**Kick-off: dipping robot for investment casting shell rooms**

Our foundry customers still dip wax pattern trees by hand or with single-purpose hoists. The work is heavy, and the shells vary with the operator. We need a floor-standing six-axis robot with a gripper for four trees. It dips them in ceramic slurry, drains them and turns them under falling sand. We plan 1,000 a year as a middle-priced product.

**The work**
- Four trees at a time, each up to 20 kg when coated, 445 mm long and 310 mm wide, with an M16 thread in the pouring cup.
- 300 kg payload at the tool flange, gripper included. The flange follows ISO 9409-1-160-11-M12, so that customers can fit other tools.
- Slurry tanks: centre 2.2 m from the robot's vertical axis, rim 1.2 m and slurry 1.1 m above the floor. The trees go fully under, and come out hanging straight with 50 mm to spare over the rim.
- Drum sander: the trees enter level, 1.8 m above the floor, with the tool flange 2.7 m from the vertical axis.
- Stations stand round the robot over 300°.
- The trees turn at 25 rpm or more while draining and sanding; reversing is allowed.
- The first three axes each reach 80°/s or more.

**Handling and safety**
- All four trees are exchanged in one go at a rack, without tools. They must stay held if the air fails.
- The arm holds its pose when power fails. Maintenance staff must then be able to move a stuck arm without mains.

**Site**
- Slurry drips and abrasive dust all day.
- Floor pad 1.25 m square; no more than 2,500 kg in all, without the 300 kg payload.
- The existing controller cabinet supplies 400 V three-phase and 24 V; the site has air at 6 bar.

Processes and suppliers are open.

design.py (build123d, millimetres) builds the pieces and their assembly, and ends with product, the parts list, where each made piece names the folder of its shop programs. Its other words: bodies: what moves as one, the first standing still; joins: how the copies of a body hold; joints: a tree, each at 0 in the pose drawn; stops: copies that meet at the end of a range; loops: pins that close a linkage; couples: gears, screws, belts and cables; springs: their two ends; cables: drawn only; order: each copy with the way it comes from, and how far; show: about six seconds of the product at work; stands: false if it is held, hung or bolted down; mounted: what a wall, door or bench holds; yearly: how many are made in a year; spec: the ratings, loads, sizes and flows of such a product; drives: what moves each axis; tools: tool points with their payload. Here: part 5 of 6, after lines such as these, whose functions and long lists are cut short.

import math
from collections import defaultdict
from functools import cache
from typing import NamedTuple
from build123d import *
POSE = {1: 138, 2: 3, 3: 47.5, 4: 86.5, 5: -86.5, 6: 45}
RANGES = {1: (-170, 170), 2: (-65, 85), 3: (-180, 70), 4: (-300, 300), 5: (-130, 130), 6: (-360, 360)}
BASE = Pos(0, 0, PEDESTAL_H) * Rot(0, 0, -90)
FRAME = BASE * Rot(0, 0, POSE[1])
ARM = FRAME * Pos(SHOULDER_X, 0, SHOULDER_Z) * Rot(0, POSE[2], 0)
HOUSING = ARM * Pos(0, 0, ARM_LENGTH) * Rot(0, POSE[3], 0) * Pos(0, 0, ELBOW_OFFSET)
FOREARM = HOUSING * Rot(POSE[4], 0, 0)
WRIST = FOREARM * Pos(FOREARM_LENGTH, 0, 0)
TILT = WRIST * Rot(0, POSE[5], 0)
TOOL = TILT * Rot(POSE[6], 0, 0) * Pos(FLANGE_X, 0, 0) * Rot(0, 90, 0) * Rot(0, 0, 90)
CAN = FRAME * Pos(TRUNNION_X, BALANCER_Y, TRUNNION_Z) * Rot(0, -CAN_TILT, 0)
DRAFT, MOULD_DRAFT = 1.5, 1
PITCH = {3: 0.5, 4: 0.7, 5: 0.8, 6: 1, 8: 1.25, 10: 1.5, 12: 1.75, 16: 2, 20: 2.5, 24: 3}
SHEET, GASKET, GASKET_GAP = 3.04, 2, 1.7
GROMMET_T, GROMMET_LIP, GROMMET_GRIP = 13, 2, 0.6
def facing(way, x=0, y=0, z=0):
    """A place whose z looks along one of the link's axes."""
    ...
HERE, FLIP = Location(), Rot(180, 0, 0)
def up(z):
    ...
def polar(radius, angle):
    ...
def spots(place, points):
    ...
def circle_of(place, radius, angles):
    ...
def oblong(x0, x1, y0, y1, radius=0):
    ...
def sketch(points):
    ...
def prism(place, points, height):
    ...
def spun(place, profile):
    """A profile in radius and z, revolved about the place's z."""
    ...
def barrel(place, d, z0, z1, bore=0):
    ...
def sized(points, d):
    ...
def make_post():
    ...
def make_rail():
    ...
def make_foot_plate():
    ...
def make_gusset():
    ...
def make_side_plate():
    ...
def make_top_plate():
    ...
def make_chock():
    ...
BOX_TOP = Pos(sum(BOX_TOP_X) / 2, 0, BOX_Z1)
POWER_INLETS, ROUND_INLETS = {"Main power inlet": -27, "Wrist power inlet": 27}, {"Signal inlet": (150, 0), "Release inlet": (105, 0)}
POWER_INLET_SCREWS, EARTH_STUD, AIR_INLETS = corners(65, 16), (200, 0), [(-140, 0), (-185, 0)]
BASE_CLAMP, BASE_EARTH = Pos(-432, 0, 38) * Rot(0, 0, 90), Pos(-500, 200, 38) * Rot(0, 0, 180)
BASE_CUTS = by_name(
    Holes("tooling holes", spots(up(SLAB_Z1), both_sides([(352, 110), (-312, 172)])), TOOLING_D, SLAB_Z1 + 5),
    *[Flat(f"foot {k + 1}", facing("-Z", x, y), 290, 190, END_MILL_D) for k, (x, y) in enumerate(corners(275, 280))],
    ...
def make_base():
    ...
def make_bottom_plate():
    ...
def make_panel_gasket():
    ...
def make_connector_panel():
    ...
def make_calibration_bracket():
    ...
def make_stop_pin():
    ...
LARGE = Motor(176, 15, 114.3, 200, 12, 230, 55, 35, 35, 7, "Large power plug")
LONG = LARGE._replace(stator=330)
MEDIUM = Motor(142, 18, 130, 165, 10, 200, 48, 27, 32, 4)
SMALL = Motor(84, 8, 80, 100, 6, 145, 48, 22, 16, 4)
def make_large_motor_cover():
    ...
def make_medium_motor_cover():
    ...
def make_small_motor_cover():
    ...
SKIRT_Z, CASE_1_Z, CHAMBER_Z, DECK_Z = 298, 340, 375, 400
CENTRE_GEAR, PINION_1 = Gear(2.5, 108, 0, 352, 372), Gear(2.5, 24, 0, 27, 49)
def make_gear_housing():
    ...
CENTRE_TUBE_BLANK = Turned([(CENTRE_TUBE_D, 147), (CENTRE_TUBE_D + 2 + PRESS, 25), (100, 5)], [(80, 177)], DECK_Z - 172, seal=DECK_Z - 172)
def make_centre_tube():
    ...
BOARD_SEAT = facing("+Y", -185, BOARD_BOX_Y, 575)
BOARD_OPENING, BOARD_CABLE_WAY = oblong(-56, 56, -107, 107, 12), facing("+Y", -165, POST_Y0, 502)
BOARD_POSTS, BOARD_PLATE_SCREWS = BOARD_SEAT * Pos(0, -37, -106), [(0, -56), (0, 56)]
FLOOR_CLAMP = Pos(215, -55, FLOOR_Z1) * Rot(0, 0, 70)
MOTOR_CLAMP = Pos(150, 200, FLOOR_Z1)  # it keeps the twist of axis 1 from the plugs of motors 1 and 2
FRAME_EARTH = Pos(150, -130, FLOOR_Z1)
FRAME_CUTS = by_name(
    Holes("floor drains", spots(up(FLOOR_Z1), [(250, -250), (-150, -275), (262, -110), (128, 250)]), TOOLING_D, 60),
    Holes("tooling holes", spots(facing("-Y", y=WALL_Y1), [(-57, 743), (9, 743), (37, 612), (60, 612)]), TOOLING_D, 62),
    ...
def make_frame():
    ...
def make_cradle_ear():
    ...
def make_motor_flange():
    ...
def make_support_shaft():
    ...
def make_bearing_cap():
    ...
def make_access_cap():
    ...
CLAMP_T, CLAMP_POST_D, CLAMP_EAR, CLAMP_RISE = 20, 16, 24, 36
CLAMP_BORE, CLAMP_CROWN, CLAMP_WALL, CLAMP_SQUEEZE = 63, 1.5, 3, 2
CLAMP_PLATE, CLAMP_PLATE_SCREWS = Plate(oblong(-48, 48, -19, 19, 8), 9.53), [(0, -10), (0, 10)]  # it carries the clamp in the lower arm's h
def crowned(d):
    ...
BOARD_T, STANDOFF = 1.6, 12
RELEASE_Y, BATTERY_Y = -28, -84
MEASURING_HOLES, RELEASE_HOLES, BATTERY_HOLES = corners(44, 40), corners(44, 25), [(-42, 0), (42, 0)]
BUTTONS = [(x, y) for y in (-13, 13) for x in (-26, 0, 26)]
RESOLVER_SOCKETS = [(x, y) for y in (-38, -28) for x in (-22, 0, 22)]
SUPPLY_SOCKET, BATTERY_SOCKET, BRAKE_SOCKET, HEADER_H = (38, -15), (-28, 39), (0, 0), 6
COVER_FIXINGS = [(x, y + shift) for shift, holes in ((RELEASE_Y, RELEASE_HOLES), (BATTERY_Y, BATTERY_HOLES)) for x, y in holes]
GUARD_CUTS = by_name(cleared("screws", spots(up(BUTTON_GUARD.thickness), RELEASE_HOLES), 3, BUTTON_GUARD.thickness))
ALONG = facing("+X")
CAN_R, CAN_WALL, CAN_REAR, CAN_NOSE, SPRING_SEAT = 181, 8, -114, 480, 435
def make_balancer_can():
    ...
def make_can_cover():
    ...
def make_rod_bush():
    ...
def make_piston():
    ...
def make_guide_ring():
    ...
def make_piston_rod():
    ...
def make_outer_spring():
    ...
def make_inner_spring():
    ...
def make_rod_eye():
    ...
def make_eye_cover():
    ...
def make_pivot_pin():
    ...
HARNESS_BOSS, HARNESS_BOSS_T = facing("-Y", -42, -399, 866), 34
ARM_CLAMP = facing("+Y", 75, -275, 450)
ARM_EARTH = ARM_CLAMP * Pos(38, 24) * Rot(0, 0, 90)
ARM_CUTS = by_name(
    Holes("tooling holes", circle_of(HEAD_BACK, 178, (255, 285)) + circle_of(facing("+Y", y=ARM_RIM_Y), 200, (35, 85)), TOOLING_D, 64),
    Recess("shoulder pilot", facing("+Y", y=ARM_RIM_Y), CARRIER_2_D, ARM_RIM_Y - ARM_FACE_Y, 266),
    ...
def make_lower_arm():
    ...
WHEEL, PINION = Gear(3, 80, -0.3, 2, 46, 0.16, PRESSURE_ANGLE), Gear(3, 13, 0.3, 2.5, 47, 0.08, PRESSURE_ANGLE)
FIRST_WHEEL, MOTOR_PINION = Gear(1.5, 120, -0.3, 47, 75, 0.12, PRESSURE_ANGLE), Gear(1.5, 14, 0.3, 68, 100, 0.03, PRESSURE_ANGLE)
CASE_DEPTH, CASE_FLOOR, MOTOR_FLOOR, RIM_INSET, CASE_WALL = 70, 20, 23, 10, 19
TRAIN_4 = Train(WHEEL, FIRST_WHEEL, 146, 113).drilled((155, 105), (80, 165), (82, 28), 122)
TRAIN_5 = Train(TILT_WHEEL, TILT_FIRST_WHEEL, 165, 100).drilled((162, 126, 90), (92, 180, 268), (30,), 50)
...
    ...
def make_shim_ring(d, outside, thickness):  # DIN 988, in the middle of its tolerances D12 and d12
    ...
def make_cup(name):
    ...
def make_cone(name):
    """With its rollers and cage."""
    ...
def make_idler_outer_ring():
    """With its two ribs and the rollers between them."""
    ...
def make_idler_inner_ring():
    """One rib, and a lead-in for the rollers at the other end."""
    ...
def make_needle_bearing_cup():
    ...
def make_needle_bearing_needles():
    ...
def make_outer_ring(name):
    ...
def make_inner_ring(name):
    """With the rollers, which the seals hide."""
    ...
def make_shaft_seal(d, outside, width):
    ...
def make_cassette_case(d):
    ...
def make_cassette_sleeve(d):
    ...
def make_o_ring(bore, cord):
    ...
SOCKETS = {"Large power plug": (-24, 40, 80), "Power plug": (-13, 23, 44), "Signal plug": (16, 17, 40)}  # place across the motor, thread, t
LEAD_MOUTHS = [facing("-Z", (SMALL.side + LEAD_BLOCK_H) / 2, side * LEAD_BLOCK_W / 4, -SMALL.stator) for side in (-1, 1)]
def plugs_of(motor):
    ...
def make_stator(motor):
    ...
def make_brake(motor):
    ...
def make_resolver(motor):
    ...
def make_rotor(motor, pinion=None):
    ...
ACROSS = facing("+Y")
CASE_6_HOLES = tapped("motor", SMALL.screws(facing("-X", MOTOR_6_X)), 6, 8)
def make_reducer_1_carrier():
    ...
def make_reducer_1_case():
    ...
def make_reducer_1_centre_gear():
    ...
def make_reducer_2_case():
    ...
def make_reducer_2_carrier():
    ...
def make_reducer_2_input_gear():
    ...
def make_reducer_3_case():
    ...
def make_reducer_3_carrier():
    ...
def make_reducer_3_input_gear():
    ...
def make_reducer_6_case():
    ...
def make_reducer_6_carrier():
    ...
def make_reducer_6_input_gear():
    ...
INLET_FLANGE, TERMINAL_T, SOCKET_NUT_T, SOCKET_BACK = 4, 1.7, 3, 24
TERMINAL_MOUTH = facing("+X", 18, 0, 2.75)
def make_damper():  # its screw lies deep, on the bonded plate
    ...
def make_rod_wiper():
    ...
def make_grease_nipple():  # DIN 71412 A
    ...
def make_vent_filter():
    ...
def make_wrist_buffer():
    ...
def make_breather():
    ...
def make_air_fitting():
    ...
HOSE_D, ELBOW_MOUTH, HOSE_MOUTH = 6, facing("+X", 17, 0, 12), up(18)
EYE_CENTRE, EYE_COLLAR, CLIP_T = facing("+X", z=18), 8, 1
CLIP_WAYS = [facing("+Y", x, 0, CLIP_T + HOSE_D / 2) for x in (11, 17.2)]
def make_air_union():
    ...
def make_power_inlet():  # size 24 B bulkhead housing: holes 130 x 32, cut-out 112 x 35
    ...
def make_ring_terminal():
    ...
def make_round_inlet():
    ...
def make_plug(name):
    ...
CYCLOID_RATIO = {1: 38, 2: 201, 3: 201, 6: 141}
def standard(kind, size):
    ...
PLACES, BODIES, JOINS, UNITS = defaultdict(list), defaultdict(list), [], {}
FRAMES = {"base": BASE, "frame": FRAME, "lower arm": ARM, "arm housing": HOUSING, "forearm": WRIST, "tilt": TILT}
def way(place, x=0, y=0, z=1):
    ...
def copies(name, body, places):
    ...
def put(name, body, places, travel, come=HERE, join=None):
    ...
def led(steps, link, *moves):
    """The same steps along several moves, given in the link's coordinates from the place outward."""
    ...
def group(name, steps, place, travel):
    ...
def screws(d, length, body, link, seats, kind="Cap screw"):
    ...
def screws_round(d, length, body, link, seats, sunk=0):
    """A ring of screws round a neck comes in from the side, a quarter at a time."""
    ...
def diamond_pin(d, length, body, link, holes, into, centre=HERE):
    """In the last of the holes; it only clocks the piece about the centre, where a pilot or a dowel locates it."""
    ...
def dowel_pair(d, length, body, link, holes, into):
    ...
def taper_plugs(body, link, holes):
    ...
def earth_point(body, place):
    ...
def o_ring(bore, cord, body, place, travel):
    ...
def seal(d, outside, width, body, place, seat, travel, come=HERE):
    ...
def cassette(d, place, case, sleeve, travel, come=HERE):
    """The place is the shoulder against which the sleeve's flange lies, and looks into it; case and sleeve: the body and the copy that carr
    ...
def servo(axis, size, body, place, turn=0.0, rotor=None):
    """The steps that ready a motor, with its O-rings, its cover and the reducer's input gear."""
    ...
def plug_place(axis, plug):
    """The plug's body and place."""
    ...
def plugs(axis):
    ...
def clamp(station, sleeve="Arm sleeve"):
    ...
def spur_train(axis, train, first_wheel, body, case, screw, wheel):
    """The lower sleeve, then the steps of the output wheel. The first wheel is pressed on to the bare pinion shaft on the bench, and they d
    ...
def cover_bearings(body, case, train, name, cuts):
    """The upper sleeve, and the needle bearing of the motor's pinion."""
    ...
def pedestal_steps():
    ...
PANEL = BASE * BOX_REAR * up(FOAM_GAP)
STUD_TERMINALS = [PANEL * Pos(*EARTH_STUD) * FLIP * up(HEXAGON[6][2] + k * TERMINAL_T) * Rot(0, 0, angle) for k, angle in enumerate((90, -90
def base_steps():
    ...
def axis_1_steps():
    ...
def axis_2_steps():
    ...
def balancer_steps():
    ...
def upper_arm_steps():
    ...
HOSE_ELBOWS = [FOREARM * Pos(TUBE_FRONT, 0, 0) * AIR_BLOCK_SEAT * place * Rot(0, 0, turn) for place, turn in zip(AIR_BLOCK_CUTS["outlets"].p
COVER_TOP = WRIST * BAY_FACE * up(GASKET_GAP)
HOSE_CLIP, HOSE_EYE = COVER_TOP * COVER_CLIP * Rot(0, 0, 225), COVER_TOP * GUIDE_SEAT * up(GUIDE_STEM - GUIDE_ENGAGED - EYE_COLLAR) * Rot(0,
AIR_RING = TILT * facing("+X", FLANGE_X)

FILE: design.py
def wrist_steps():
    cuts, extender, case, bay = WRIST_CUTS, FOREARM * Pos(TUBE_FRONT, 0, 0), WRIST * CASE_5, WRIST * BAY_FACE
    cover, block, along, trunnion = case * up(CASE_DEPTH), extender * AIR_BLOCK_SEAT, TILT * ALONG, TILT * facing("+Y", y=TILT_Y1)
    return [
        put("Extender", "forearm", extender, 20, ALONG),
        *screws_round(12, 45, "forearm", extender, circle_of(facing("-X", -JOINT_T), JOINT_CIRCLE, JOINT_ANGLES)),
        *group("wrist", [
            put("Wrist housing", "forearm", WRIST, 1),
            taper_plugs("forearm", WRIST, cuts["oil ports"]),
            *[put("Wrist buffer", "forearm", WRIST * place, 12) for place in WRIST_BUFFERS],
            *[each for cup, face, journal in ((TRUNNION_CUP, "trunnion face", "Trunnion-1"), (WHEEL_CUP, "wheel face", "Tilt hub-1")) for each in (
                cassette(120, WRIST * TILT_CUTS[face].place * FLIP, ("forearm", "Wrist housing-1"), ("tilt", journal), 110, FLIP),
                put("Tilt bearing outer ring", "forearm", WRIST * cup, 100, join=("Wrist housing-1", "press")))],
            *group("axis 6 unit", [
                put("Tilt housing", "tilt", TILT, 1),
                *group("drive 6", [
                    {"put": copies("Reducer 6 case", "tilt", [TILT]) + copies("Reducer 6 carrier", "flange", [TOOL])},
                    *group("motor 6", servo(6, "Small motor", "tilt", along * up(MOTOR_6_X)), along * FLIP, 60),
                    screws(6, 16, "tilt", TILT, CASE_6_HOLES.seats(SMALL.flange)),
                ], along, 260),
                screws(8, 25, "tilt", TILT, TILT_CUTS["reducer screws"].seats(CASE_6_FLANGE)),
            ], WRIST * ALONG, 300),
            *group("trunnion and cone", [
                put("Trunnion", "tilt", trunnion, 1),
                put("Setting shim", "tilt", WRIST * TRUNNION_CUP * up(TILT_BEARING_T), 60, FLIP),
                put("Tilt bearing inner ring", "tilt", WRIST * TRUNNION_CUP, 60, FLIP, ("Trunnion-1", "press")),
            ], trunnion, 100),
            screws(10, 50, "tilt", trunnion, TRUNNION_CUTS["screws"].seats()),
            seal(GREASE_SEAL_D, TILT_BEARING_D, 12, "forearm", WRIST * TRUNNION_CUP * up(TRUNNION_BORE_L) * FLIP, "Wrist housing-1", 40, FLIP),
            put("Grease nipple", "forearm", WRIST * GREASE_INLET, 10),
            taper_plugs("forearm", WRIST, cuts["grease outlet"]),
            *group("motor 5", servo(5, "Medium motor", "forearm", case * TRAIN_5.motor_seat * Rot(0, 0, 180), 180 / MOTOR_PINION.teeth), bay, 350),
            screws(10, 30, "forearm", WRIST, cuts["gear motor screws"].seats(MEDIUM.flange)),
            *spur_train(5, TRAIN_5, "Tilt first wheel", "forearm", case, cuts["sleeve screw"], [
                *group("hub and cone", [put("Tilt hub", "tilt", case, 1), put("Tilt bearing inner ring", "tilt", WRIST * WHEEL_CUP, 60, FLIP, ("Tilt hub-1", "press"))], case, 125),
                put("Tilt wheel", "tilt", case, 90),
                screws(10, 80, "tilt", case, TILT_WHEEL_CUTS["screws"].seats()),
            ]),
            *dowel_pair(8, 20, "forearm", WRIST, cuts["cover dowels"], "Wrist housing-1"),
            *group("wrist cover", [put("Wrist cover", "forearm", cover, 1), *cover_bearings("forearm", case, TRAIN_5, "Wrist cover-1", WRIST_COVER_CUTS)], cover, 40),
            screws(8, 25, "forearm", cover, WRIST_COVER_CUTS["screws"].seats()),
            taper_plugs("forearm", cover, WRIST_COVER_CUTS["level port"]),
        ], WRIST * ALONG, 20),
        *screws_round(12, 40, "forearm", extender, circle_of(facing("-X", EXTENDER_LENGTH - JOINT_T), JOINT_CIRCLE, JOINT_ANGLES)),
        *group("air block", [
            put("Air block", "forearm", block, 1),
            put("Air fitting", "forearm", [block * place for place in AIR_BLOCK_CUTS["inlets"].places], 10),
            put("Hose elbow", "forearm", HOSE_ELBOWS, 10),
        ], block, 30),
        screws(6, 35, "forearm", block, AIR_BLOCK_CUTS["screws"].seats()),
    ]


HOOD = HOUSING * CASE_4 * Pos(*HOOD_CENTRE, CASE_DEPTH + GEAR_COVER_T)
HEAD_PLATE = HARNESS_BOSS * FLIP * up(HARNESS_BOSS_T)
CLAMPS = {
    "base clamp": ("base", BASE_CLAMP), "floor clamp": ("frame", FLOOR_CLAMP), "arm clamp": ("lower arm", ARM_CLAMP), "head clamp": ("lower arm", HEAD_PLATE * up(CLAMP_PLATE.thickness)),
    "elbow clamp": ("arm housing", HOUSING_CLAMPS[0]), "case clamp": ("arm housing", HOUSING_CLAMPS[1]), "motor clamp": ("frame", MOTOR_CLAMP),
}
GROMMET_PLACES = {  # each looks out of its hole
    "Tube grommet": FRAME * up(CENTRE_TUBE_BLANK.end),
    "Box grommet": FRAME * BOARD_CABLE_WAY * FLIP,
    "Hood grommet": HOOD * HOOD_MOUTH,
    "Hose grommet": FOREARM * HOSE_PORT * up(GROMMET_T - HOSE_PORT_L),
}


def harness_steps():
    """The harness is drawn through the finished arm, plugged in, clamped with axis 1 at zero, and covered."""
    bay, lid, grip, holder = WRIST * BAY_FACE, BASE * BOX_TOP, WRIST * GRIP_SEAT, WRIST * HOLDER_SEAT
    return [
        *group("cable grip", [
            put("Cable grip", "forearm", grip, 1),
            put("Cable grip", "forearm", grip * Rot(0, 0, 180), 20, facing("-X")),
            screws(4, 12, "forearm", grip, GRIP_CUTS["bolts"].seats()),
            put(standard("Nut", "M4"), "forearm", [grip * Rot(0, 0, 180) * seat for seat in GRIP_CUTS["bolts"].seats()], 10),
        ], grip, 90),
        screws(6, 12, "forearm", WRIST, WRIST_CUTS["grip screws"].seats(GRIP_WALL), "Button screw"),
        *[each for axis in (1, 2, 3, 4) for each in plugs(axis)],
        *led(plugs(5), WRIST, (10, 0, 0), (0, 70, 0)),
        put("Socket holder", "forearm", holder, 90),
        screws(6, 12, "forearm", WRIST, WRIST_CUTS["holder screws"].seats(HOLDER_T), "Button screw"),
        *[each for kind, place in HOLDER_SOCKETS.items() for each in (
            *led([put(f"{kind} socket", "forearm", holder * place, 1)], WRIST, (22, 0, 0), (0, 40, 0)),
            *led([put(f"{kind} socket nut", "forearm", holder * place, 1)], WRIST, (-16, 0, 0), (0, 40, 0)))],
        *led(plugs(6), WRIST, (-10, 0, 0), (0, 40, 0)),
        # Each grommet and each clamp's sleeve is slit with a knife from its rim to its holes; they are drawn whole
        put("Tube grommet", "frame", GROMMET_PLACES["Tube grommet"], 60, join=("Centre tube-1", "press")),
        put("Box grommet", "frame", GROMMET_PLACES["Box grommet"], 30, join=("Frame-1", "press")),
        put("Hose grommet", "forearm", GROMMET_PLACES["Hose grommet"], 90, join=("Forearm tube-1", "press")),
        {"group": "head clamp", "steps": [put("Clamp plate", "lower arm", ARM * HEAD_PLATE, 1), *clamp("head clamp")]},
        *led([{"put": ["@head clamp"]}], ARM, (0, 50, 0), (80, 15, -130), (37, 100, -300), (0, 260, 0)),
        screws(8, 40, "lower arm", ARM, ARM_CUTS["clamp plate screws"].seats()),
        *led(clamp("base clamp", "Base sleeve") + earth_point("base", BASE * BASE_EARTH), BASE, (0, 0, 220)),
        *led(clamp("floor clamp") + earth_point("frame", FRAME * FRAME_EARTH), FRAME, (0, 0, 85), (60, -110, 0), (600, 0, 0)),
        *led(clamp("arm clamp") + earth_point("lower arm", ARM * ARM_EARTH), ARM, (0, 270, 0)),
        *clamp("elbow clamp"),
        *clamp("case clamp", "Case sleeve"),
        *led(clamp("motor clamp", "Motor sleeve"), FRAME, (0, 0, 85), (0, 300, 0)),
        put("Lid gasket", "base", lid, 20),
        put("Box lid", "base", lid * up(GASKET_GAP), 20),
        screws(6, 16, "base", BASE, BASE_CUTS["lid screws"].seats(GASKET_GAP + SHEET), "Button screw"),
        put("Cable hood", "arm housing", HOOD, 70),
        screws(6, 16, "arm housing", HOOD, spots(up(WELL_FLOOR), HOOD_SCREWS)),
        put("Hood grommet", "arm housing", GROMMET_PLACES["Hood grommet"], 60, join=("Cable hood-1", "press")),
        put("Bay gasket", "forearm", bay, 40),
        put("Cable cover", "forearm", bay * up(GASKET_GAP), 40),
        screws(6, 25, "forearm", bay * up(GASKET_GAP), CABLE_COVER_CUTS["screws"].seats()),
    ]


BOARDS = FRAME * BOARD_SEAT * up(GASKET_GAP)
MEASURING = FRAME * BOARD_POSTS * up(SHEET + STANDOFF) * Rot(0, 0, 180)
RELEASE = BOARDS * Pos(0, RELEASE_Y, -STANDOFF - BOARD_T)


def board_steps():
    posts, guard = spots(BOARDS, COVER_FIXINGS[:-len(BATTERY_HOLES)]), BOARDS * Pos(0, RELEASE_Y, SHEET)
    plate = FRAME * BOARD_POSTS
    return [
        *group("measuring unit", [
            put("Board plate", "frame", plate, 1),
            put("Standoff", "frame", spots(plate * up(SHEET), MEASURING_HOLES), 10),
            screws(3, 8, "frame", plate, spots(FLIP, MEASURING_HOLES)),
            put("Measurement board", "frame", MEASURING, 30),
            screws(3, 6, "frame", MEASURING, spots(up(BOARD_T), MEASURING_HOLES)),
        ], plate, 120),
        put(standard("Button screw", "M6x12"), "frame", spots(plate * up(SHEET), BOARD_PLATE_SCREWS), 120),
        put("Board gasket", "frame", FRAME * BOARD_SEAT, 60),
        *group("boards", [
            put("Board cover", "frame", BOARDS, 1),
            put("Button boot", "frame", spots(BOARDS * Pos(0, RELEASE_Y), BUTTONS), 15, join=("Board cover-1", "snap")),
            put("Standoff", "frame", [post * FLIP for post in posts], 10),
            put("Battery", "frame", BOARDS * Pos(0, BATTERY_Y), 20, FLIP),
            put("Button guard", "frame", guard, 20),
            screws(3, 8, "frame", BOARDS * up(SHEET), spots(Pos(0, BATTERY_Y), BATTERY_HOLES)),
            screws(3, 14, "frame", guard, GUARD_CUTS["screws"].seats()),
            put("Brake release board", "frame", RELEASE, 30, FLIP),
            screws(3, 6, "frame", HERE, [post * FLIP * up(STANDOFF + BOARD_T) for post in posts]),
        ], BOARDS, 100),
        screws(6, 16, "frame", FRAME, FRAME_CUTS["board cover screws"].seats(GASKET_GAP + SHEET), "Button screw"),
    ]


HUB = TOOL * up(ADAPTER_T) * Rot(0, 0, LOCK_TURN)

def air_seal(bore, body, place, travel):
    return o_ring(round(bore - 2 * AIR_GROOVE_DEPTH, 1), AIR_CORD, body, place, travel)


def gripper_steps():
    lock, stay, stem = HUB * LOCK, TILT * STAY_SEAT, COVER_TOP * GUIDE_SEAT
    return [
        *group("turning disc", [put("Turning disc", "flange", TOOL, 1), diamond_pin(10, 20, "flange", TOOL, DISC_CUTS["carrier dowels"], "Turning disc-1"),
                                diamond_pin(12, 28, "flange", TOOL, DISC_CUTS["dowel"], "Turning disc-1")], TOOL, 20),
        screws(12, 25, "flange", TOOL, DISC_CUTS["screws"].seats()),
        *group("rotary union", [
            put("Adapter", "flange", TOOL, 1),
            *[air_seal(ADAPTER_D, "flange", TOOL * up(z), 45) for z in ADAPTER_RINGS],
            o_ring(8, AIR_CORD, "flange", [TOOL * seat for seat in ADAPTER_CUTS["air outlets"].seats(1)], 15),
            *group("air ring", [
                put("Air ring", "tilt", AIR_RING, 1),
                *[put("Hose fitting", "tilt", AIR_RING * place, 10) for place in AIR_RING_CUTS["ports"].places],
            ], TOOL, 50),
        ], TOOL, 20),
        *group("gripper hub", [
            put("Gripper hub", "flange", HUB, 1),
            *group("lock bolt", [put("Lock bolt", "bolt", lock, 1), *[air_seal(bore, "bolt", lock * up(z), 45) for bore, z in BOLT_RINGS.items()]], lock * FLIP, 110),
            put("Lock spring", "flange", lock * up(LOCK_BACK), 70, FLIP),
            put("Lock cap", "flange", lock, 50, FLIP, ("Gripper hub-1", "press")),
        ], TOOL, 20),
        put(standard("Cap screw", "M12x70"), "flange", [HUB * seat for seat in HUB_CUTS["screws"].seats()], 250),
        put("Ring stay", "tilt", stay, 20),
        screws(8, 16, "tilt", TILT, TILT_CUTS["stay screws"].seats(STAY_T)),
        screws(8, GUIDE_STEM, "forearm", stem, [up(GUIDE_STEM - GUIDE_ENGAGED)], "Stud"),
        *[put(standard("Lock nut", "M8"), "forearm", place, GUIDE_STEM) for place in (stem, HOSE_EYE * up(-HEXAGON[8][3]))],
        put("Eye nut", "forearm", HOSE_EYE, 12),
        put("Hose clip", "forearm", HOSE_CLIP, 20),
        screws(6, 12, "forearm", HOSE_CLIP, [up(CLIP_T)], "Button screw"),
    ]


def hanger_steps():
    cross = TOOL * up(CROSS_Z)
    stems = [cross * Rot(0, 0, arm) * Pos(radius, 0, CROSS_T) for radius, arm, _ in TREES]
    weld, slide_on = group("gripper shank", [put("Gripper shank", "hanger", HUB * up(HUB_SHOULDER), 1), put("Gripper head", "hanger", cross, 20, join=("Gripper shank-1", "weld"))], TOOL, NOSE_L + 10)  # a TIG fillet weld
    return [
        weld,
        {**slide_on, "aside": {copy: list(-LOCK_STROKE * way(HUB * LOCK)) for copy in BODIES["bolt"]}},
        put("Carrier cross", "hanger", cross, 20),
        screws(12, 35, "hanger", cross, HEAD_CUTS["screws"].seats(CROSS_T)),
        put("Holder stem", "hanger", stems, 60),
        *[put(standard("Washer", "M16"), "hanger", stem * FLIP * up(CROSS_T), 30) for stem in stems],
        *[put(standard("Nut", "M16"), "hanger", stem * FLIP * up(CROSS_T + WASHER[16][2]), 30) for stem in stems],
        put("Holder disc", "hanger", [stem * up(STEM_LENGTH) for stem in stems], 50),
        put(standard("Lock nut", "M16"), "hanger", [stem * up(STEM_LENGTH + HOLDER_DISC.thickness) for stem in stems], 50),
        *[put("Pattern tree", f"tree {k + 1}", stems[k] * up(STEM_LENGTH + HOLDER_DISC.thickness) * Rot(0, 0, twist - arm), 50) for k, (_, arm, twist) in enumerate(TREES)],
    ]


# ================================================================ harness
# Diameter, and place in the bundle.
STRANDS = {
    "power 1": (16, 0, 16), "power 2": (16, 10.5, -12.5), "power 3": (16, -10.5, -12.5), "power 4": (10, 17, 1.5), "power 5": (10, -5.5, 0), "power 6": (10, 5.5, 0),
    "resolver 1": (7, -7, 0), "resolver 2": (7, 8, 2), "resolver 3": (7, -5, 15), "resolver 4": (7, 8, -9), "resolver 5": (7, 0, 7.5), "resolver 6": (7, 0, -7.5),
    "air 1": (8, -11, 8.5), "air 2": (8, 11, 8.5), "signal": (8, -18, 1), "brake": (8, 0, -19.5), "earth": (5, 5, 15),
}
SPREAD = 1.25  # where a grommet or a clamp grips them the strands part, and each has a hole of its own
# Axis 1 twists the trunk between the base clamp and its next hold, on the frame: the floor clamp, the motor clamp or the box grommet.
# Over that length of 1 m and more the strands are untied and greased, lie in a slack bow in the base, and pass the tube's grommet loosely.
# They are clamped without twist at zero, the middle of the range; each station lags behind the frame by its share of the turn
TWIST_LAG = {"base clamp": 1, "tunnel": 0.9, "bow": 0.75, "base floor": 0.6, "under axis 1": 0.45, "tube mouth": 0.25, "frame floor": 0.1}
# Axis 4 twists the strands from the case clamp to the wrist's grip, and the hoses to the air block; they are greased, and turn in the two grommets between
STRAND_PLAY = 1.5
BOW_ANGLE = 45  # at which the bow comes back to axis 1


def clamped(station, heading):
    body, seat = CLAMPS[station]
    return {station: (body, tuple((seat * up(CLAMP_RISE)).position), tuple(way(seat, 0, heading, 0)))}


# From the head clamp to the elbow clamp the harness is a free loop of 840 mm. It swings from the front of the head to its rear as the
# upper arm folds back, and needs 820 mm at most.
TRUNK = {  # body, point and heading in the link's coordinates
    **clamped("base clamp", -1),
    "tunnel": ("base", (-320, -5, 61), (1, -0.35, 0)),
    "bow": ("base", (-190, -112, 50), (1, -0.3, 0)),
    "base floor": ("base", (*polar(-115, BOW_ANGLE), 50), (*polar(1, BOW_ANGLE), 0)),
    "under axis 1": ("base", (0, 0, 160), (0, 0, 1)),
    "tube mouth": ("frame", (0, 0, 380), (0, 0, 1)),
    "frame floor": ("frame", (100, -10, 478), (1, -0.1, 0)),
    **clamped("floor clamp", -1),
    "shoulder loop": ("frame", (400, -125, 560), (0.7, -0.2, 0.65)),
    "arm mouth": ("lower arm", (90, -140, -20), (0, 0, 1)),
    "arm waist": ("lower arm", (95, -185, 220), (0, -0.35, 1)),
    **clamped("arm clamp", -1),
    **clamped("head clamp", -1),
    "head pocket": ("lower arm", (-22, -340, 1060), (0.35, 0, 1)),
    "head rim": ("arm housing", (65, -342, 6), (0.45, 0.15, 0.94)),
    "elbow loop": ("arm housing", (72, -215, 128), (-0.05, 1, 0.35)),
    **clamped("elbow clamp", 1),
    "over motor 4": ("arm housing", (-60, 220, 160), (-0.7, 0.7, 0)),
    "case corner": ("arm housing", (-172, 335, 156), (-0.65, 0.65, -0.4)),
    **clamped("case clamp", -1),
    "behind motor 3": ("arm housing", (-245, 280, -150), (-0.3, -0.75, -0.6)),
    "rear loop": ("arm housing", (-300, 85, -215), (-0.3, -1, 0)),
    "hood grommet": ("arm housing", (-318, 0, -123), (0, 0, 1)),
    "in hood": ("arm housing", (-319, 0, -52), (0, 0, 1)),
    "axis 4": ("arm housing", (-265, 0, 0), (1, 0, 0)),
    "tube": ("forearm", (-990, 0, 0), (1, 0, 0)),
    "extender": ("forearm", (-520, 0, 0), (1, 0, 0)),
}
BOARD_BRANCH = {
    "board box": ("frame", (-165, 135, 502), (0, -1, 0)),
    "box grommet": ("frame", (-165, 83, 502), (0, -1, 0)),
    "behind motor 1": ("frame", (-115, 40, 505), (1, 0, 0.05)),
    "before motor 1": ("frame", (45, 45, 528), (1, 0, 0)),
}
MOTOR_BRANCH = clamped("motor clamp", 1)
INLET_PINS = {"power 1": (0, -27), "power 2": (30, -27), "power 3": (-30, -27), "power 4": (18, 27), "power 5": (-26, 27), "power 6": (-4, 27), "brake": (36, 20), "release": (46, 35), "earth": (49, -36)}


def via(body, point, heading):
    return [body, (FRAMES[body] * Pos(*point)).position, way(FRAMES[body], *heading)]


def out_of(body, place):
    return [body, place.position, way(place)]


def into(body, place):
    return out_of(body, place * FLIP)


def backward(points):
    return [[body, point, -heading] for body, point, heading in reversed(points)]


def stations(route):
    """The body and the place of each station, whose z looks back along the bundle; only axis 1 twists it."""
    places, side, before = {}, way(BASE * Rot(-BOW_ANGLE, 0, 0) * ACROSS) if route is TRUNK else Vector(0, 0, 1), None
    for name, station in route.items():
        body, point, heading = via(*station)
        if places:
            side -= (before + heading) * (side.dot(heading) / (1 + before.dot(heading)))
        places[name], before = (body, Location(Plane(point, x_dir=side, z_dir=-heading)) * Rot(0, 0, POSE[1] * TWIST_LAG.get(name, 0))), heading
    return places


def bundled(strand, route, first, last):
    """The strand's way between two stations."""
    offset = Vector(STRANDS[strand][1:])
    points = [into(body, place * Pos(offset * (SPREAD if name.endswith(("grommet", "clamp")) else 1))) for name, (body, place) in stations(route).items()]
    return points[list(route).index(first):list(route).index(last) + 1]


def clamp_sleeve(*strands, hoses=("air 1", "air 2")):
    holes = [barrel(Pos(SPREAD * u, SPREAD * v), d, -CLAMP_T, CLAMP_T) for d, u, v in map(STRANDS.get, (*strands, *hoses))]
    return joined(crowned(CLAMP_BORE + CLAMP_SQUEEZE), holes)


def make_base_sleeve():
    return clamp_sleeve(*[f"power {n}" for n in POSE], "signal", "brake")


def make_arm_sleeve():
    return clamp_sleeve(*[f"{kind} {n}" for kind in ("power", "resolver") for n in (3, 4, 5, 6)])


def make_case_sleeve():
    return clamp_sleeve(*[f"{kind} {n}" for kind in ("power", "resolver") for n in (3, 5, 6)])


def make_motor_sleeve():
    return clamp_sleeve(*[f"{kind} {n}" for kind in ("power", "resolver") for n in (1, 2)], hoses=())


def grommet(outline, lip, holes):
    """A tapered plug with a hole for each strand; its lip stops it."""
    with BuildPart() as plug:
        extrude(sketch(outline), GROMMET_T, dir=(0, 0, -1))
        draft(plug.faces().filter_by(Plane.XY, reverse=True), Plane.XY, -DRAFT)
        if lip:
            add(prism(HERE, lip, GROMMET_LIP))
        add([barrel(Pos(x, y), d, -GROMMET_T, GROMMET_LIP) for x, y, d in holes], mode=Mode.SUBTRACT)
    return plug.part


def strand_holes(name, route, strands, play=0):
    holes = []
    for strand in strands:
        (_, point, _), = bundled(strand, route, name.lower(), name.lower())
        centre = (GROMMET_PLACES[name].inverse() * Pos(point)).position
        holes.append((round(centre.X, 1), round(centre.Y, 1), STRANDS[strand][0] + play))
    return holes


def disc(radius):
    return oblong(-radius, radius, -radius, radius, radius)


HOSE_HALF = 6
TUBE_GROMMET_BORE, TUBE_GROMMET_RIM = 68, 8


def make_tube_grommet():
    """An open ring with rounded mouths, in which the trunk turns and slides; its rim keeps out what runs over the deck."""
    r, seat, taper = TUBE_GROMMET_BORE / 2, 40 + GROMMET_GRIP, GROMMET_T * math.tan(math.radians(DRAFT))
    return joined(spun(HERE, [(r, -GROMMET_T, 5), (seat - taper, -GROMMET_T), (seat, 0), (45, 0), (45, TUBE_GROMMET_RIM), (r, TUBE_GROMMET_RIM, TUBE_GROMMET_RIM)]))


def make_box_grommet():
    return grommet(disc(32 + GROMMET_GRIP), disc(37), strand_holes("Box grommet", BOARD_BRANCH, [*[f"resolver {n}" for n in POSE], "signal", "brake"]))


def make_hood_grommet():
    return grommet(arch(GROMMET_GRIP, GROMMET_GRIP), arch(HOOD_WALL, GROMMET_GRIP), strand_holes("Hood grommet", TRUNK, ["power 5", "power 6", "resolver 5", "resolver 6", "air 1", "air 2"], STRAND_PLAY))


def make_hose_grommet():
    return grommet(disc(HOSE_PORT_D / 2 + GROMMET_GRIP), None, sized([(0, -HOSE_HALF), (0, HOSE_HALF)], STRANDS["air 1"][0] + STRAND_PLAY))


def cable(d, finish, points):
    return {"d": d, "finish": finish, "through": [[body, list(point), list(heading)] for body, point, heading in points]}


def through_bay(strand):
    """Up through the grip, and along the edge of motor 5."""
    y, d = GRIP_WAYS[strand]
    side, k = -math.copysign(1, y), d < 10
    return [((-420, 0, -y), (1, 0, 0)), ((GRIP_X, 70, -y), (0, 1, 0)), ((GRIP_X, BAY_Y0 + GRIP_H, -y), (0, 1, 0)), ((-348, 181 + 10 * k, side * (46 + 6 * k)), (0.6, 0.1, 0.8 * side)),
            ((-292, 183 + 10 * k, side * (76 - 6 * k)), (1, 0, 0)), ((-240, 183 + 10 * k, side * (75 - 6 * k)), (1, 0, 0))]


def tail(axis, k):
    """From the bundle to a motor's plug; k is 0 for its power cable, and 1 for the resolver's, which lies beside it."""
    plug = plugs_of(UNITS[axis]["motor"])[k]
    ways = {
        1: [((125 + 20 * k, 310 - 20 * k, 515 - 15 * k), (-0.15, 1, 0.6)), ((40 + 15 * k, 420 - 50 * k, 615 + 10 * k), (-0.8, 0, 0.6))],
        2: [((250, 450, 480 + 24 * k), (0.7, 0.7, 0.1))],
        3: [((-240 + 20 * k, 397, -70), (0, 0, -1))],
        4: [((58 - 8 * k, 156 + 16 * k, 200 + 14 * k), (0, 1, 0.1))],
        5: [*through_bay(f"{('power', 'resolver')[k]} 5"), ((-151, 174 + 10 * k, -75 + 6 * k), (1, -0.2, 0)), ((-112 + 14 * k, 160 + 14 * k, -42 + 15 * k), (0, -0.4, 1))],
        6: [*through_bay(f"{('power', 'resolver')[k]} 6")],
    }
    body, place = plug_place(axis, plug)
    return [*[via(body, *each) for each in ways[axis]], into(body, place * up(SOCKETS[plug][2]))]


def motor_lead(k):
    """From motor 6 up the trunnion, and round a loop that takes the swing of axis 5, to its socket."""
    kind, place = list(HOLDER_SOCKETS.items())[k]
    mouth = UNITS[6]["place"] * LEAD_MOUTHS[k]
    rise = [out_of("tilt", mouth * facing("+X", x, 0, 36)) for x in (36, 85)]
    loop = [((44, 182, 22), (0.2, 0.1, 1)), ((0, 184, 62), (-1, 0, 0))] if k == 0 else [((-12, 172, -36), (0.25, 0.4, -0.9)), ((14, 184, -58), (1, 0.25, 0)), ((42, 192, -28), (0, 0.1, 1)), ((-8, 190, 24), (-1, -0.1, 0))]
    return [out_of("tilt", mouth), *rise, *[via("forearm", *each) for each in loop], out_of("forearm", WRIST * HOLDER_SEAT * place * up(-SOCKET_BACK))]


def from_inlet(strand, last):
    return [into("base", PANEL * Pos(*INLET_PINS[strand], SHEET - 22)), *bundled(strand, TRUNK, "base clamp", last)]


BRANCH_WAYS = {  # of the strands that part over the tube's mouth; those of motors 1 and 2 pass between motor 1 and the ring's post
    "power 1": [((26, 23, 478), (0.7, 0.5, 0.45))],
    "power 2": [((55, 2, 441), (0.85, 0.3, 0.35)), ((103, 75, 472), (0.25, 1, 0))],
    "resolver 1": [((112, 100, 520), (0.25, 1, -0.15))],
    "resolver 2": [((118, 100, 532), (0.3, 1, -0.3))],
    "signal": [((-32, 29, 452), (-0.65, 0.15, 0.75))],
    "brake": [((47, 33, 460), (-0.2, 0.55, 0.8))],
}


def branch_way(strand):
    return [via("frame", *each) for each in BRANCH_WAYS[strand]]


def to_motor_clamp(strand):
    return [*branch_way(strand), *bundled(strand, MOTOR_BRANCH, "motor clamp", "motor clamp")]


def to_board_box(strand):
    return [*branch_way(strand), *backward(bundled(strand, BOARD_BRANCH, "board box", "behind motor 1"))]


def header(point):
    return MEASURING * Pos(*point, BOARD_T + HEADER_H)


def to_header(point, k):
    """Over a crest from the box's grommet, and down into a socket of the measurement board."""
    return [out_of("frame", header(point) * facing("+Y", -point[0] / 2 - 10, -55 - point[1] / 2, 26 + 3 * k)), into("frame", header(point))]


# The two cables that end on the box's cover lie in loops, which let it come 200 off before they are unplugged.
BRAKE_LOOP = [((-196, 192, 492), (-0.3, 1, 0)), ((-220, 232, 535), (-0.2, 0, 1)), ((-232, 212, 630), (0, -0.25, 1)), ((-202, 196, 666), (1, -0.2, 0)), ((-174, 196, 634), (-0.1, 0.1, -1))]
BATTERY_LOOP = [((-208, 184, 632), (0.3, 0, -1)), ((-172, 182, 612), (1, 0, -0.1)), ((-137, 186, 570), (0, 0, -1)), ((-137, 208, 540), (0, 1, 0)), ((-137, 228, 575), (0, 0, 1)), ((-145, 205, 635), (-0.2, -0.7, 0.7))]


def air_hose(number):
    side, port = 2 * number - 3, FOREARM * HOSE_PORT
    fitting = FOREARM * Pos(TUBE_FRONT, 0, 0) * AIR_BLOCK_SEAT * AIR_BLOCK_CUTS["inlets"].places[number - 1]
    return [into("base", PANEL * Pos(*AIR_INLETS[number - 1], SHEET - 24)), *bundled(f"air {number}", TRUNK, "base clamp", "tube"),
            *[out_of("forearm", port * Pos(0, HOSE_HALF * side, z)) for z in (-HOSE_PORT_L, -10)], into("forearm", fitting * Pos(0, -16, 110)), into("forearm", fitting * up(18))]


def gripper_hose(k):
    """From the air block behind the wrist to the clip, up through the eye, and in a loop that takes the swing of axis 5 to the air ring."""
    side = 2 * k - 1
    behind = [((-512, 84 + 12 * k, -82 - 2 * k), (0.35, -0.3, -0.9)), ((-440, 104 + 8 * k, -132), (0.9, 0.45, -0.1)), ((-330, 190 + 8 * k, -128 + 4 * k), (0.75, 0.6, 0.3))]
    loop = [((10, 308 + 4 * side, 80 + 3 * side), (1, -0.15, 0)), ((135, 262 + 4 * side, 170 + 4 * side), (0, -0.4, 0.9))]
    return [out_of("forearm", HOSE_ELBOWS[k] * ELBOW_MOUTH), *[via("forearm", *each) for each in behind], out_of("forearm", HOSE_CLIP * CLIP_WAYS[k] * up(-6)), out_of("forearm", HOSE_CLIP * CLIP_WAYS[k] * up(6)),
            out_of("forearm", HOSE_EYE * EYE_CENTRE * Pos(-4 * side, 0)), via("forearm", *loop[0]), ["tilt", *via("forearm", *loop[1])[1:]], into("tilt", AIR_RING * AIR_RING_CUTS["ports"].places[k] * HOSE_MOUTH)]


# ================================================================ order of assembly, and the cables
# Every metal joint that holds oil gets flange sealant: the reducers' faces, the motor flange, both gear covers, both wheels' hubs and the forearm shaft's face; it isn't drawn
# Cap screws are class 12.9 and hexagon bolts 8.8; those in iron and steel are tightened to 70% of their yield.
# Every screw gets threadlocker, and plugs and screws whose holes reach oil or a cable room get thread sealant; neither is listed as a join
# A taper bearing's cup is pressed into its housing and its cone on to its shaft before they meet
ORDER = [*pedestal_steps(), *base_steps(), *axis_1_steps(), *axis_2_steps(), *balancer_steps(), *upper_arm_steps(), *harness_steps(), *board_steps(), *gripper_steps(), *hanger_steps()]

LEAVES_AT = {1: "tube mouth", 2: "tube mouth", 3: "case clamp", 4: "elbow clamp", 5: "extender", 6: "extender"}
CABLES = [
    *[cable(STRANDS[f"power {n}"][0], "black rubber", [
        *from_inlet(f"power {n}", station),
        *(to_motor_clamp(f"power {n}") if n < 3 else []),
        *tail(n, 0)]) for n, station in LEAVES_AT.items()],
    *[cable(STRANDS[f"resolver {n}"][0], "dark grey plastic", [
        *backward(to_header(RESOLVER_SOCKETS[n - 1], n)),
        *bundled(f"resolver {n}", BOARD_BRANCH, "board box", "before motor 1"),
        *(to_motor_clamp(f"resolver {n}") if n < 3 else bundled(f"resolver {n}", TRUNK, "floor clamp", station)),
        *tail(n, 1)]) for n, station in LEAVES_AT.items()],
    cable(8, "dark grey plastic", [into("base", PANEL * Pos(*ROUND_INLETS["Signal inlet"], SHEET - 18)), *bundled("signal", TRUNK, "base clamp", "tube mouth"), *to_board_box("signal"), *to_header(SUPPLY_SOCKET, 4)]),
    cable(8, "black rubber", [*from_inlet("brake", "tube mouth"), *to_board_box("brake"), *[via("frame", *each) for each in BRAKE_LOOP], out_of("frame", RELEASE * Pos(*BRAKE_SOCKET, -HEADER_H))]),
    cable(3, "red plastic", [into("frame", BOARDS * Pos(BATTERY_SOCKET[0], BATTERY_Y, -36)), *[via("frame", *each) for each in BATTERY_LOOP], into("frame", header(BATTERY_SOCKET))]),
    cable(5, "green plastic", [into("base", PANEL * Pos(*INLET_PINS["earth"], SHEET - 22)), out_of("base", PANEL * facing("+X", 130, -36, -75)), out_of("base", PANEL * Pos(EARTH_STUD[0], -42, -32)),
                               into("base", STUD_TERMINALS[0] * TERMINAL_MOUTH)]),
    cable(5, "green plastic", [out_of("base", STUD_TERMINALS[1] * TERMINAL_MOUTH), into("base", PANEL * Pos(EARTH_STUD[0], 42, -32)), into("base", BASE * BASE_EARTH * TERMINAL_MOUTH)]),
    cable(5, "green plastic", [out_of("frame", FRAME * FRAME_EARTH * TERMINAL_MOUTH), *bundled("earth", TRUNK, "shoulder loop", "arm waist"), into("lower arm", ARM * ARM_EARTH * TERMINAL_MOUTH)]),
    *[cable(8, "light grey plastic", air_hose(number)) for number in (1, 2)],
    *[cable(HOSE_D, "black plastic", gripper_hose(k)) for k in range(2)],
    *[cable(STRANDS[strand][0], "black rubber", motor_lead(k)) for k, strand in enumerate(("power 6", "resolver 6"))],
    cable(6, "black rubber", [into("base", PANEL * Pos(*ROUND_INLETS["Release inlet"], SHEET - 18)), into("base", PANEL * facing("+X", 76, 17, -52)), out_of("base", PANEL * Pos(*INLET_PINS["release"], SHEET - 22))]),
]

# ================================================================ joints and drives
def hinge(name, on, moves, place, limits=None):
    return {"name": name, "type": "hinge", "on": on, "moves": moves, "at": list(place.position), "axis": list(way(place)), **({"range": limits} if limits else {})}


LINKS = ["base", "frame", "lower arm", "arm housing", "forearm", "tilt", "flange"]
AXES = {1: FRAME * up(SKIRT_Z), 2: ARM * ACROSS, 3: HOUSING * on_axis_3("+Y", DRUM_Y), 4: HOUSING * ALONG, 5: WRIST * ACROSS, 6: TILT * facing("+X", TILT_FACE)}
# Motor torque rated and peak, ratio, efficiency, speed of the axis.
DRIVES = {
    1: (45, 110, CYCLOID_RATIO[1] * CENTRE_GEAR.teeth / PINION_1.teeth, 0.8, 100),
    2: (64, 130, CYCLOID_RATIO[2], 0.85, 90),  # weight and payload ask up to 16.5 kNm, of which the balancer leaves 10.8 at most
    3: (45, 90, CYCLOID_RATIO[3], 0.85, 90),
    4: (26, 65, TRAIN_4.ratio, 0.965, 170),
    5: (23, 56, TRAIN_5.ratio, 0.965, 120),  # its drive limits the current, so that the teeth bear no more than those of axis 4
    6: (5.9, 14, CYCLOID_RATIO[6], 0.8, 190),
}
ROD_STROKE, CAN_SWING, UNSCREWED = 140, 12, 12.25 * 360


def beside(axis, place):
    """Parallel to the axis, through the place."""
    return Location(place.position, AXES[axis].orientation)


JOINTS = [
    *[hinge(f"axis {n}", LINKS[n - 1], LINKS[n], place, [end - POSE[n] for end in RANGES[n]]) for n, place in AXES.items()],
    *[hinge(f"rotor {n}", unit["body"], f"rotor {n}", beside(n, unit["place"])) for n, unit in sorted(UNITS.items())],
    hinge("centre gear", "frame", "centre gear", AXES[1]),
    hinge("idler 4", "arm housing", "idler 4", beside(4, HOUSING * CASE_4 * TRAIN_4.idler)),
    hinge("idler 5", "forearm", "idler 5", beside(5, WRIST * CASE_5 * TRAIN_5.idler)),
    hinge("can swing", "frame", "can", CAN * ACROSS, [-CAN_SWING, CAN_SWING]),
    {**hinge("rod stroke", "can", "rod", CAN * facing("+X", SPRING_SEAT), [-2, ROD_STROKE]), "type": "slide"},
    {**hinge("lock", "flange", "bolt", HUB * LOCK * up(LOCK_FRONT) * FLIP, [0, LOCK_STROKE]), "type": "slide"},
    {**hinge("hanger", "flange", "hanger", HUB * up(LOCK_Z), [0, NOSE_L + 10]), "type": "slide", "comes_out": True, "holds_by": ["Lock bolt-1", "Gripper shank-1"], "after": {"lock": LOCK_STROKE}},
    *[{**hinge(f"tree {k}", "hanger", f"tree {k}", place * up(20), [0, UNSCREWED]), "type": "screw", "pitch": PITCH[STEM_THREAD], "comes_out": True,
       "holds_by": [f"Pattern tree-{k}", f"Holder disc-{k}"], "after": {f"tree {n}": UNSCREWED for n in range(1, k)}} for k, place in enumerate(PLACES["Pattern tree"], 1)],
]
COUPLES = [
    {"follows": "centre gear", "drive": "axis 1", "ratio": -CYCLOID_RATIO[1], "between": ["Reducer 1 centre gear-1", "Reducer 1 carrier-1"], "unit": True},
    {"follows": "rotor 1", "drive": "centre gear", "ratio": -CENTRE_GEAR.teeth / PINION_1.teeth, "between": [UNITS[1]["rotor"], "Reducer 1 centre gear-1"]},
    *[{"follows": f"rotor {n}", "drive": f"axis {n}", "ratio": sign * CYCLOID_RATIO[n], "between": [f"Reducer {n} input gear-1", f"Reducer {n} carrier-1"], "unit": True} for n, sign in ((2, 1), (3, -1), (6, 1))],
    *[couple for n, k, train, wheel, first_wheel in ((4, 1, TRAIN_4, "Tube wheel-1", "First wheel-1"), (5, 2, TRAIN_5, "Tilt wheel-1", "Tilt first wheel-1")) for couple in (
        {"follows": f"idler {n}", "drive": f"axis {n}", "ratio": -train.wheel.teeth / PINION.teeth, "between": [f"Pinion shaft-{k}", wheel]},
        {"follows": f"rotor {n}", "drive": f"idler {n}", "ratio": -train.first_wheel.teeth / MOTOR_PINION.teeth, "between": [UNITS[n]["rotor"], first_wheel]})],
]


def move(seconds, *angles):
    """To these angles of axes 1 to 6, as the controller counts them."""
    return {"move": {f"axis {n}": angle - POSE[n] for n, angle in enumerate(angles, 1)}, "seconds": seconds}


SHOW = [
    move(1.4, 115, 25, 0, 0, 65, 45),  # over the slurry tank, trees down
    move(1.2, 115, 38, 5, 0, 47, 135),  # dip
    move(1.6, 115, 15, -5, 0, 10, -135),  # lift, and turn to drain
    move(2.2, -60, 20, 35, 0, -55, 225),  # swing round and turn under the sand
    move(2.2, *POSE.values()),
]


def placed(name, piece):
    return [place * piece for place in PLACES[name]]


if __name__ == "__main__":
    assembly = Compound(children=[
        *placed("Foot plate", make_foot_plate()),  # Foot plate
        *placed("Post", make_post()),  # Post
        *placed("Rail", make_rail()),  # Rail

        *placed("Top plate", make_top_plate()),  # Top plate
        *placed("Gusset", make_gusset()),  # Gusset
        *placed("Side plate", make_side_plate()),  # Side plate
        *placed("Hexagon bolt M16x45", make_hexagon_bolt(16, 45)),  # Hexagon bolt M16x45
        *placed("Stud M20x70", make_stud(20, 70)),  # Stud M20x70
        *placed("Washer M20", make_washer(20)),  # Washer M20
        *placed("Nut M20", make_nut(20)),  # Nut M20
        *placed("Dowel 20x40", make_dowel(20, 40)),  # Dowel 20x40
        *placed("Diamond pin 20x40", make_diamond_pin(20, 40, 19)),  # Diamond pin 20x40
        *placed("Chock", make_chock()),  # Chock
        *placed("Base", make_base()),  # Base
        *placed("Bottom plate", make_bottom_plate()),  # Bottom plate
        *placed("Button screw M6x16", make_button_screw(6, 16)),  # Button screw M6x16
        *placed("Oil plug", make_oil_plug()),  # Oil plug
        *placed("Washer M24", make_washer(24)),  # Washer M24
        *placed("Hexagon bolt M24x120", make_hexagon_bolt(24, 120)),  # Hexagon bolt M24x120
        *placed("Connector panel", make_connector_panel()),  # Connector panel
        *placed("Main power inlet", make_power_inlet()),  # Main power inlet
        *placed("Wrist power inlet", make_power_inlet()),  # Wrist power inlet
        *placed("Cap screw M4x12", make_cap_screw(4, 12)),  # Cap screw M4x12
        *placed("Nut M4", make_nut(4)),  # Nut M4
        *placed("Signal inlet", make_round_inlet()),  # Signal inlet
        *placed("Release inlet", make_round_inlet()),  # Release inlet
        *placed("Lock nut M20x1.5", make_lock_nut(20)),  # Lock nut M20x1.5
        *placed("Air union", make_air_union()),  # Air union
        *placed("Lock nut M16x1.5", make_lock_nut(16)),  # Lock nut M16x1.5
        *placed("Hexagon bolt M6x20", make_hexagon_bolt(6, 20)),  # Hexagon bolt M6x20
        *placed("Nut M6", make_nut(6)),  # Nut M6
        *placed("Ring terminal", make_ring_terminal()),  # Ring terminal
        *placed("Panel gasket", make_panel_gasket()),  # Panel gasket
        *placed("Button screw M6x12", make_button_screw(6, 12)),  # Button screw M6x12
        *placed("O ring 24x4", make_o_ring(24, 4)),  # O ring 24x4
        *placed("Reducer 1 carrier", make_reducer_1_carrier()),  # Reducer 1 carrier
        *placed("Reducer 1 case", make_reducer_1_case()),  # Reducer 1 case
        *placed("Reducer 1 centre gear", make_reducer_1_centre_gear()),  # Reducer 1 centre gear
        *placed("Shaft seal 90x110x12", make_shaft_seal(90, 110, 12)),  # Shaft seal 90x110x12
        *placed("Cap screw M12x45", make_cap_screw(12, 45)),  # Cap screw M12x45
        *placed("Gear housing", make_gear_housing()),  # Gear housing
        *placed("Cap screw M12x65", make_cap_screw(12, 65)),  # Cap screw M12x65
        *placed("Centre tube", make_centre_tube()),  # Centre tube
        *placed("Dowel 12x28", make_dowel(12, 28)),  # Dowel 12x28
        *placed("Diamond pin 12x28", make_diamond_pin(12, 28, 15)),  # Diamond pin 12x28
        *placed("Frame", make_frame()),  # Frame
        *placed("Cap screw M12x110", make_cap_screw(12, 110)),  # Cap screw M12x110
        *placed("Stop pin", make_stop_pin()),  # Stop pin
        *placed("Set screw M8x25", make_set_screw(8, 25)),  # Set screw M8x25
        *placed("Calibration bracket", make_calibration_bracket()),  # Calibration bracket
        *placed("Button screw M10x25", make_button_screw(10, 25)),  # Button screw M10x25
        *placed("Damper", make_damper()),  # Damper
        *placed("Cap screw M8x16", make_cap_screw(8, 16)),  # Cap screw M8x16
        *placed("Large motor stator", make_stator(LARGE)),  # Large motor stator
        *placed("Large motor brake", make_brake(LARGE)),  # Large motor brake
        *placed("Large motor resolver", make_resolver(LARGE)),  # Large motor resolver
        *placed("Pinion motor rotor", make_rotor(LARGE, PINION_1)),  # Pinion motor rotor
        *placed("O ring 110.3x2.5", make_o_ring(110.3, 2.5)),  # O ring 110.3x2.5
        *placed("O ring 145x1.5", make_o_ring(145, 1.5)),  # O ring 145x1.5
        *placed("Large motor cover", make_large_motor_cover()),  # Large motor cover
        *placed("Cap screw M5x12", make_cap_screw(5, 12)),  # Cap screw M5x12
        *placed("Cap screw M12x35", make_cap_screw(12, 35)),  # Cap screw M12x35
        *placed("Lower arm", make_lower_arm()),  # Lower arm
        *placed("Reducer 2 case", make_reducer_2_case()),  # Reducer 2 case
        *placed("Reducer 2 carrier", make_reducer_2_carrier()),  # Reducer 2 carrier
        *placed("O ring 423.6x4", make_o_ring(423.6, 4)),  # O ring 423.6x4
        *placed("Cap screw M16x60", make_cap_screw(16, 60)),  # Cap screw M16x60
        *placed("Cap screw M16x140", make_cap_screw(16, 140)),  # Cap screw M16x140
        *placed("Motor flange", make_motor_flange()),  # Motor flange
        *placed("Cap screw M8x30", make_cap_screw(8, 30)),  # Cap screw M8x30
        *placed("Long motor stator", make_stator(LONG)),  # Long motor stator
        *placed("Long motor brake", make_brake(LONG)),  # Long motor brake
        *placed("Long motor resolver", make_resolver(LONG)),  # Long motor resolver
        *placed("Long motor rotor", make_rotor(LONG)),  # Long motor rotor
        *placed("Reducer 2 input gear", make_reducer_2_input_gear()),  # Reducer 2 input gear
        *placed("Cap screw M12x75", make_cap_screw(12, 75)),  # Cap screw M12x75
        *placed("Cap screw M12x30", make_cap_screw(12, 30)),  # Cap screw M12x30
        *placed("Shaft seal 50x68x8", make_shaft_seal(50, 68, 8)),  # Shaft seal 50x68x8
        *placed("Support bearing outer ring", make_cup("Support bearing")),  # Support bearing outer ring
        *placed("Support bearing inner ring", make_cone("Support bearing")),  # Support bearing inner ring
        *placed("Shim ring 50x62x1", make_shim_ring(50, 62, 1)),  # Shim ring 50x62x1
        *placed("Support shaft", make_support_shaft()),  # Support shaft
        *placed("Cap screw M16x100", make_cap_screw(16, 100)),  # Cap screw M16x100
        *placed("Bearing cap", make_bearing_cap()),  # Bearing cap
        *placed("Taper plug", make_taper_plug()),  # Taper plug
        *placed("Balancer can", make_balancer_can()),  # Balancer can
        *placed("Rod bush", make_rod_bush()),  # Rod bush
        *placed("Grease nipple", make_grease_nipple()),  # Grease nipple
        *placed("Outer spring", make_outer_spring()),  # Outer spring
        *placed("Inner spring", make_inner_spring()),  # Inner spring
        *placed("Piston rod", make_piston_rod()),  # Piston rod
        *placed("Piston", make_piston()),  # Piston
        *placed("Guide ring", make_guide_ring()),  # Guide ring
        *placed("Cap screw M6x16", make_cap_screw(6, 16)),  # Cap screw M6x16
        *placed("Hexagon bolt M24x70", make_hexagon_bolt(24, 70)),  # Hexagon bolt M24x70
        *placed("Rod wiper", make_rod_wiper()),  # Rod wiper
        *placed("Eye stud", make_stud(24, 70)),  # Eye stud
        *placed("Rod eye", make_rod_eye()),  # Rod eye
        *placed("Balancer bearing outer ring", make_outer_ring("Balancer bearing")),  # Balancer bearing outer ring
        *placed("Balancer bearing inner ring", make_inner_ring("Balancer bearing")),  # Balancer bearing inner ring
        *placed("Eye cover", make_eye_cover()),  # Eye cover
        *placed("O ring 85x3", make_o_ring(85, 3)),  # O ring 85x3
        *placed("Cradle ear", make_cradle_ear()),  # Cradle ear
        *placed("Set screw M12x12", make_set_screw(12, 12)),  # Set screw M12x12
        *placed("Cap screw M16x75", make_cap_screw(16, 75)),  # Cap screw M16x75
        *placed("Pivot pin", make_pivot_pin()),  # Pivot pin
        *placed("Cap screw M16x120", make_cap_screw(16, 120)),  # Cap screw M16x120
        *placed("Can cover", make_can_cover()),  # Can cover
        *placed("Vent filter", make_vent_filter()),  # Vent filter
        *placed("Cap screw M10x30", make_cap_screw(10, 30)),  # Cap screw M10x30
        *placed("Access cap", make_access_cap()),  # Access cap
        *placed("Arm housing", make_arm_housing()),  # Arm housing
        *placed("Front tube bearing outer ring", make_cup("Front tube bearing")),  # Front tube bearing outer ring
        *placed("Front tube bearing inner ring", make_cone("Front tube bearing")),  # Front tube bearing inner ring
        *placed("Cassette seal 160 case", make_cassette_case(160)),  # Cassette seal 160 case
        *placed("Cassette seal 160 sleeve", make_cassette_sleeve(160)),  # Cassette seal 160 sleeve
        *placed("Forearm shaft", make_forearm_shaft()),  # Forearm shaft
        *placed("Forearm tube", make_forearm_tube()),  # Forearm tube
        *placed("Cap screw M16x55", make_cap_screw(16, 55)),  # Cap screw M16x55
        *placed("Rating plate", make_rating_plate()),  # Rating plate
        *placed("Rear tube bearing outer ring", make_cup("Rear tube bearing")),  # Rear tube bearing outer ring
        *placed("Rear tube bearing inner ring", make_cone("Rear tube bearing")),  # Rear tube bearing inner ring
        *placed("Setting shim", make_setting_shim()),  # Setting shim
        *placed("Medium motor stator", make_stator(MEDIUM)),  # Medium motor stator
        *placed("Medium motor brake", make_brake(MEDIUM)),  # Medium motor brake
        *placed("Medium motor resolver", make_resolver(MEDIUM)),  # Medium motor resolver
        *placed("Medium motor rotor", make_rotor(MEDIUM, MOTOR_PINION)),  # Medium motor rotor
        *placed("O ring 126x2.5", make_o_ring(126, 2.5)),  # O ring 126x2.5
        *placed("O ring 111x1.5", make_o_ring(111, 1.5)),  # O ring 111x1.5
        *placed("Medium motor cover", make_medium_motor_cover()),  # Medium motor cover
        *placed("Tube wheel", make_tube_wheel()),  # Tube wheel
        *placed("Cable liner", make_cable_liner()),  # Cable liner
        *placed("Cap screw M10x50", make_cap_screw(10, 50)),  # Cap screw M10x50
        *placed("Button screw M4x10", make_button_screw(4, 10)),  # Button screw M4x10
        *placed("Pinion shaft", make_pinion_shaft()),  # Pinion shaft
        *placed("Parallel key", make_parallel_key()),  # Parallel key
        *placed("Idler bearing outer ring", make_idler_outer_ring()),  # Idler bearing outer ring
        *placed("Idler bearing inner ring", make_idler_inner_ring()),  # Idler bearing inner ring
        *placed("Idler sleeve", make_idler_sleeve()),  # Idler sleeve
        *placed("First wheel", make_first_wheel()),  # First wheel
        *placed("Needle bearing cup", make_needle_bearing_cup()),  # Needle bearing cup
        *placed("Needle bearing needles", make_needle_bearing_needles()),  # Needle bearing needles
        *placed("Dowel 8x20", make_dowel(8, 20)),  # Dowel 8x20
        *placed("Diamond pin 8x20", make_diamond_pin(8, 20, 12)),  # Diamond pin 8x20
        *placed("Gear cover", make_gear_cover()),  # Gear cover
        *placed("Shaft seal 80x100x10", make_shaft_seal(80, 100, 10)),  # Shaft seal 80x100x10
        *placed("Cap screw M8x25", make_cap_screw(8, 25)),  # Cap screw M8x25
        *placed("Breather", make_breather()),  # Breather
        *placed("Reducer 3 case", make_reducer_3_case()),  # Reducer 3 case
        *placed("Reducer 3 carrier", make_reducer_3_carrier()),  # Reducer 3 carrier
        *placed("O ring 325.6x4", make_o_ring(325.6, 4)),  # O ring 325.6x4
        *placed("Cap screw M10x45", make_cap_screw(10, 45)),  # Cap screw M10x45
        *placed("Large motor rotor", make_rotor(LARGE)),  # Large motor rotor
        *placed("Reducer 3 input gear", make_reducer_3_input_gear()),  # Reducer 3 input gear
        *placed("Cap screw M12x300", make_cap_screw(12, 300)),  # Cap screw M12x300
        *placed("Extender", make_extender()),  # Extender
        *placed("Wrist housing", make_wrist_housing()),  # Wrist housing
        *placed("Wrist buffer", make_wrist_buffer()),  # Wrist buffer
        *placed("Cassette seal 120 case", make_cassette_case(120)),  # Cassette seal 120 case
        *placed("Cassette seal 120 sleeve", make_cassette_sleeve(120)),  # Cassette seal 120 sleeve
        *placed("Tilt bearing outer ring", make_cup("Tilt bearing")),  # Tilt bearing outer ring
        *placed("Tilt bearing inner ring", make_cone("Tilt bearing")),  # Tilt bearing inner ring
        *placed("Tilt housing", make_tilt_housing()),  # Tilt housing
        *placed("Reducer 6 case", make_reducer_6_case()),  # Reducer 6 case
        *placed("Reducer 6 carrier", make_reducer_6_carrier()),  # Reducer 6 carrier
        *placed("Small motor stator", make_stator(SMALL)),  # Small motor stator
        *placed("Small motor brake", make_brake(SMALL)),  # Small motor brake
        *placed("Small motor resolver", make_resolver(SMALL)),  # Small motor resolver
        *placed("Small motor rotor", make_rotor(SMALL)),  # Small motor rotor
        *placed("O ring 76x2.5", make_o_ring(76, 2.5)),  # O ring 76x2.5
        *placed("O ring 53x1.5", make_o_ring(53, 1.5)),  # O ring 53x1.5
        *placed("Small motor cover", make_small_motor_cover()),  # Small motor cover
        *placed("Reducer 6 input gear", make_reducer_6_input_gear()),  # Reducer 6 input gear
        *placed("Cap screw M5x16", make_cap_screw(5, 16)),  # Cap screw M5x16
        *placed("Trunnion", make_trunnion()),  # Trunnion
        *placed("Shaft seal 140x165x12", make_shaft_seal(140, 165, 12)),  # Shaft seal 140x165x12
        *placed("Tilt hub", make_tilt_hub()),  # Tilt hub
        *placed("Tilt first wheel", make_tilt_first_wheel()),  # Tilt first wheel
        *placed("Tilt wheel", make_tilt_wheel()),  # Tilt wheel
        *placed("Cap screw M10x80", make_cap_screw(10, 80)),  # Cap screw M10x80
        *placed("Wrist cover", make_wrist_cover()),  # Wrist cover
        *placed("Cap screw M12x40", make_cap_screw(12, 40)),  # Cap screw M12x40
        *placed("Air block", make_air_block()),  # Air block
        *placed("Air fitting", make_air_fitting()),  # Air fitting
        *placed("Cap screw M6x35", make_cap_screw(6, 35)),  # Cap screw M6x35
        *placed("Cap screw M12x60", make_cap_screw(12, 60)),  # Cap screw M12x60
        *placed("Cable grip", make_cable_grip()),  # Cable grip
        *placed("Cap screw M6x25", make_cap_screw(6, 25)),  # Cap screw M6x25
        *placed("Large power plug", make_plug("Large power plug")),  # Large power plug
        *placed("Signal plug", make_plug("Signal plug")),  # Signal plug
        *placed("Power plug", make_plug("Power plug")),  # Power plug
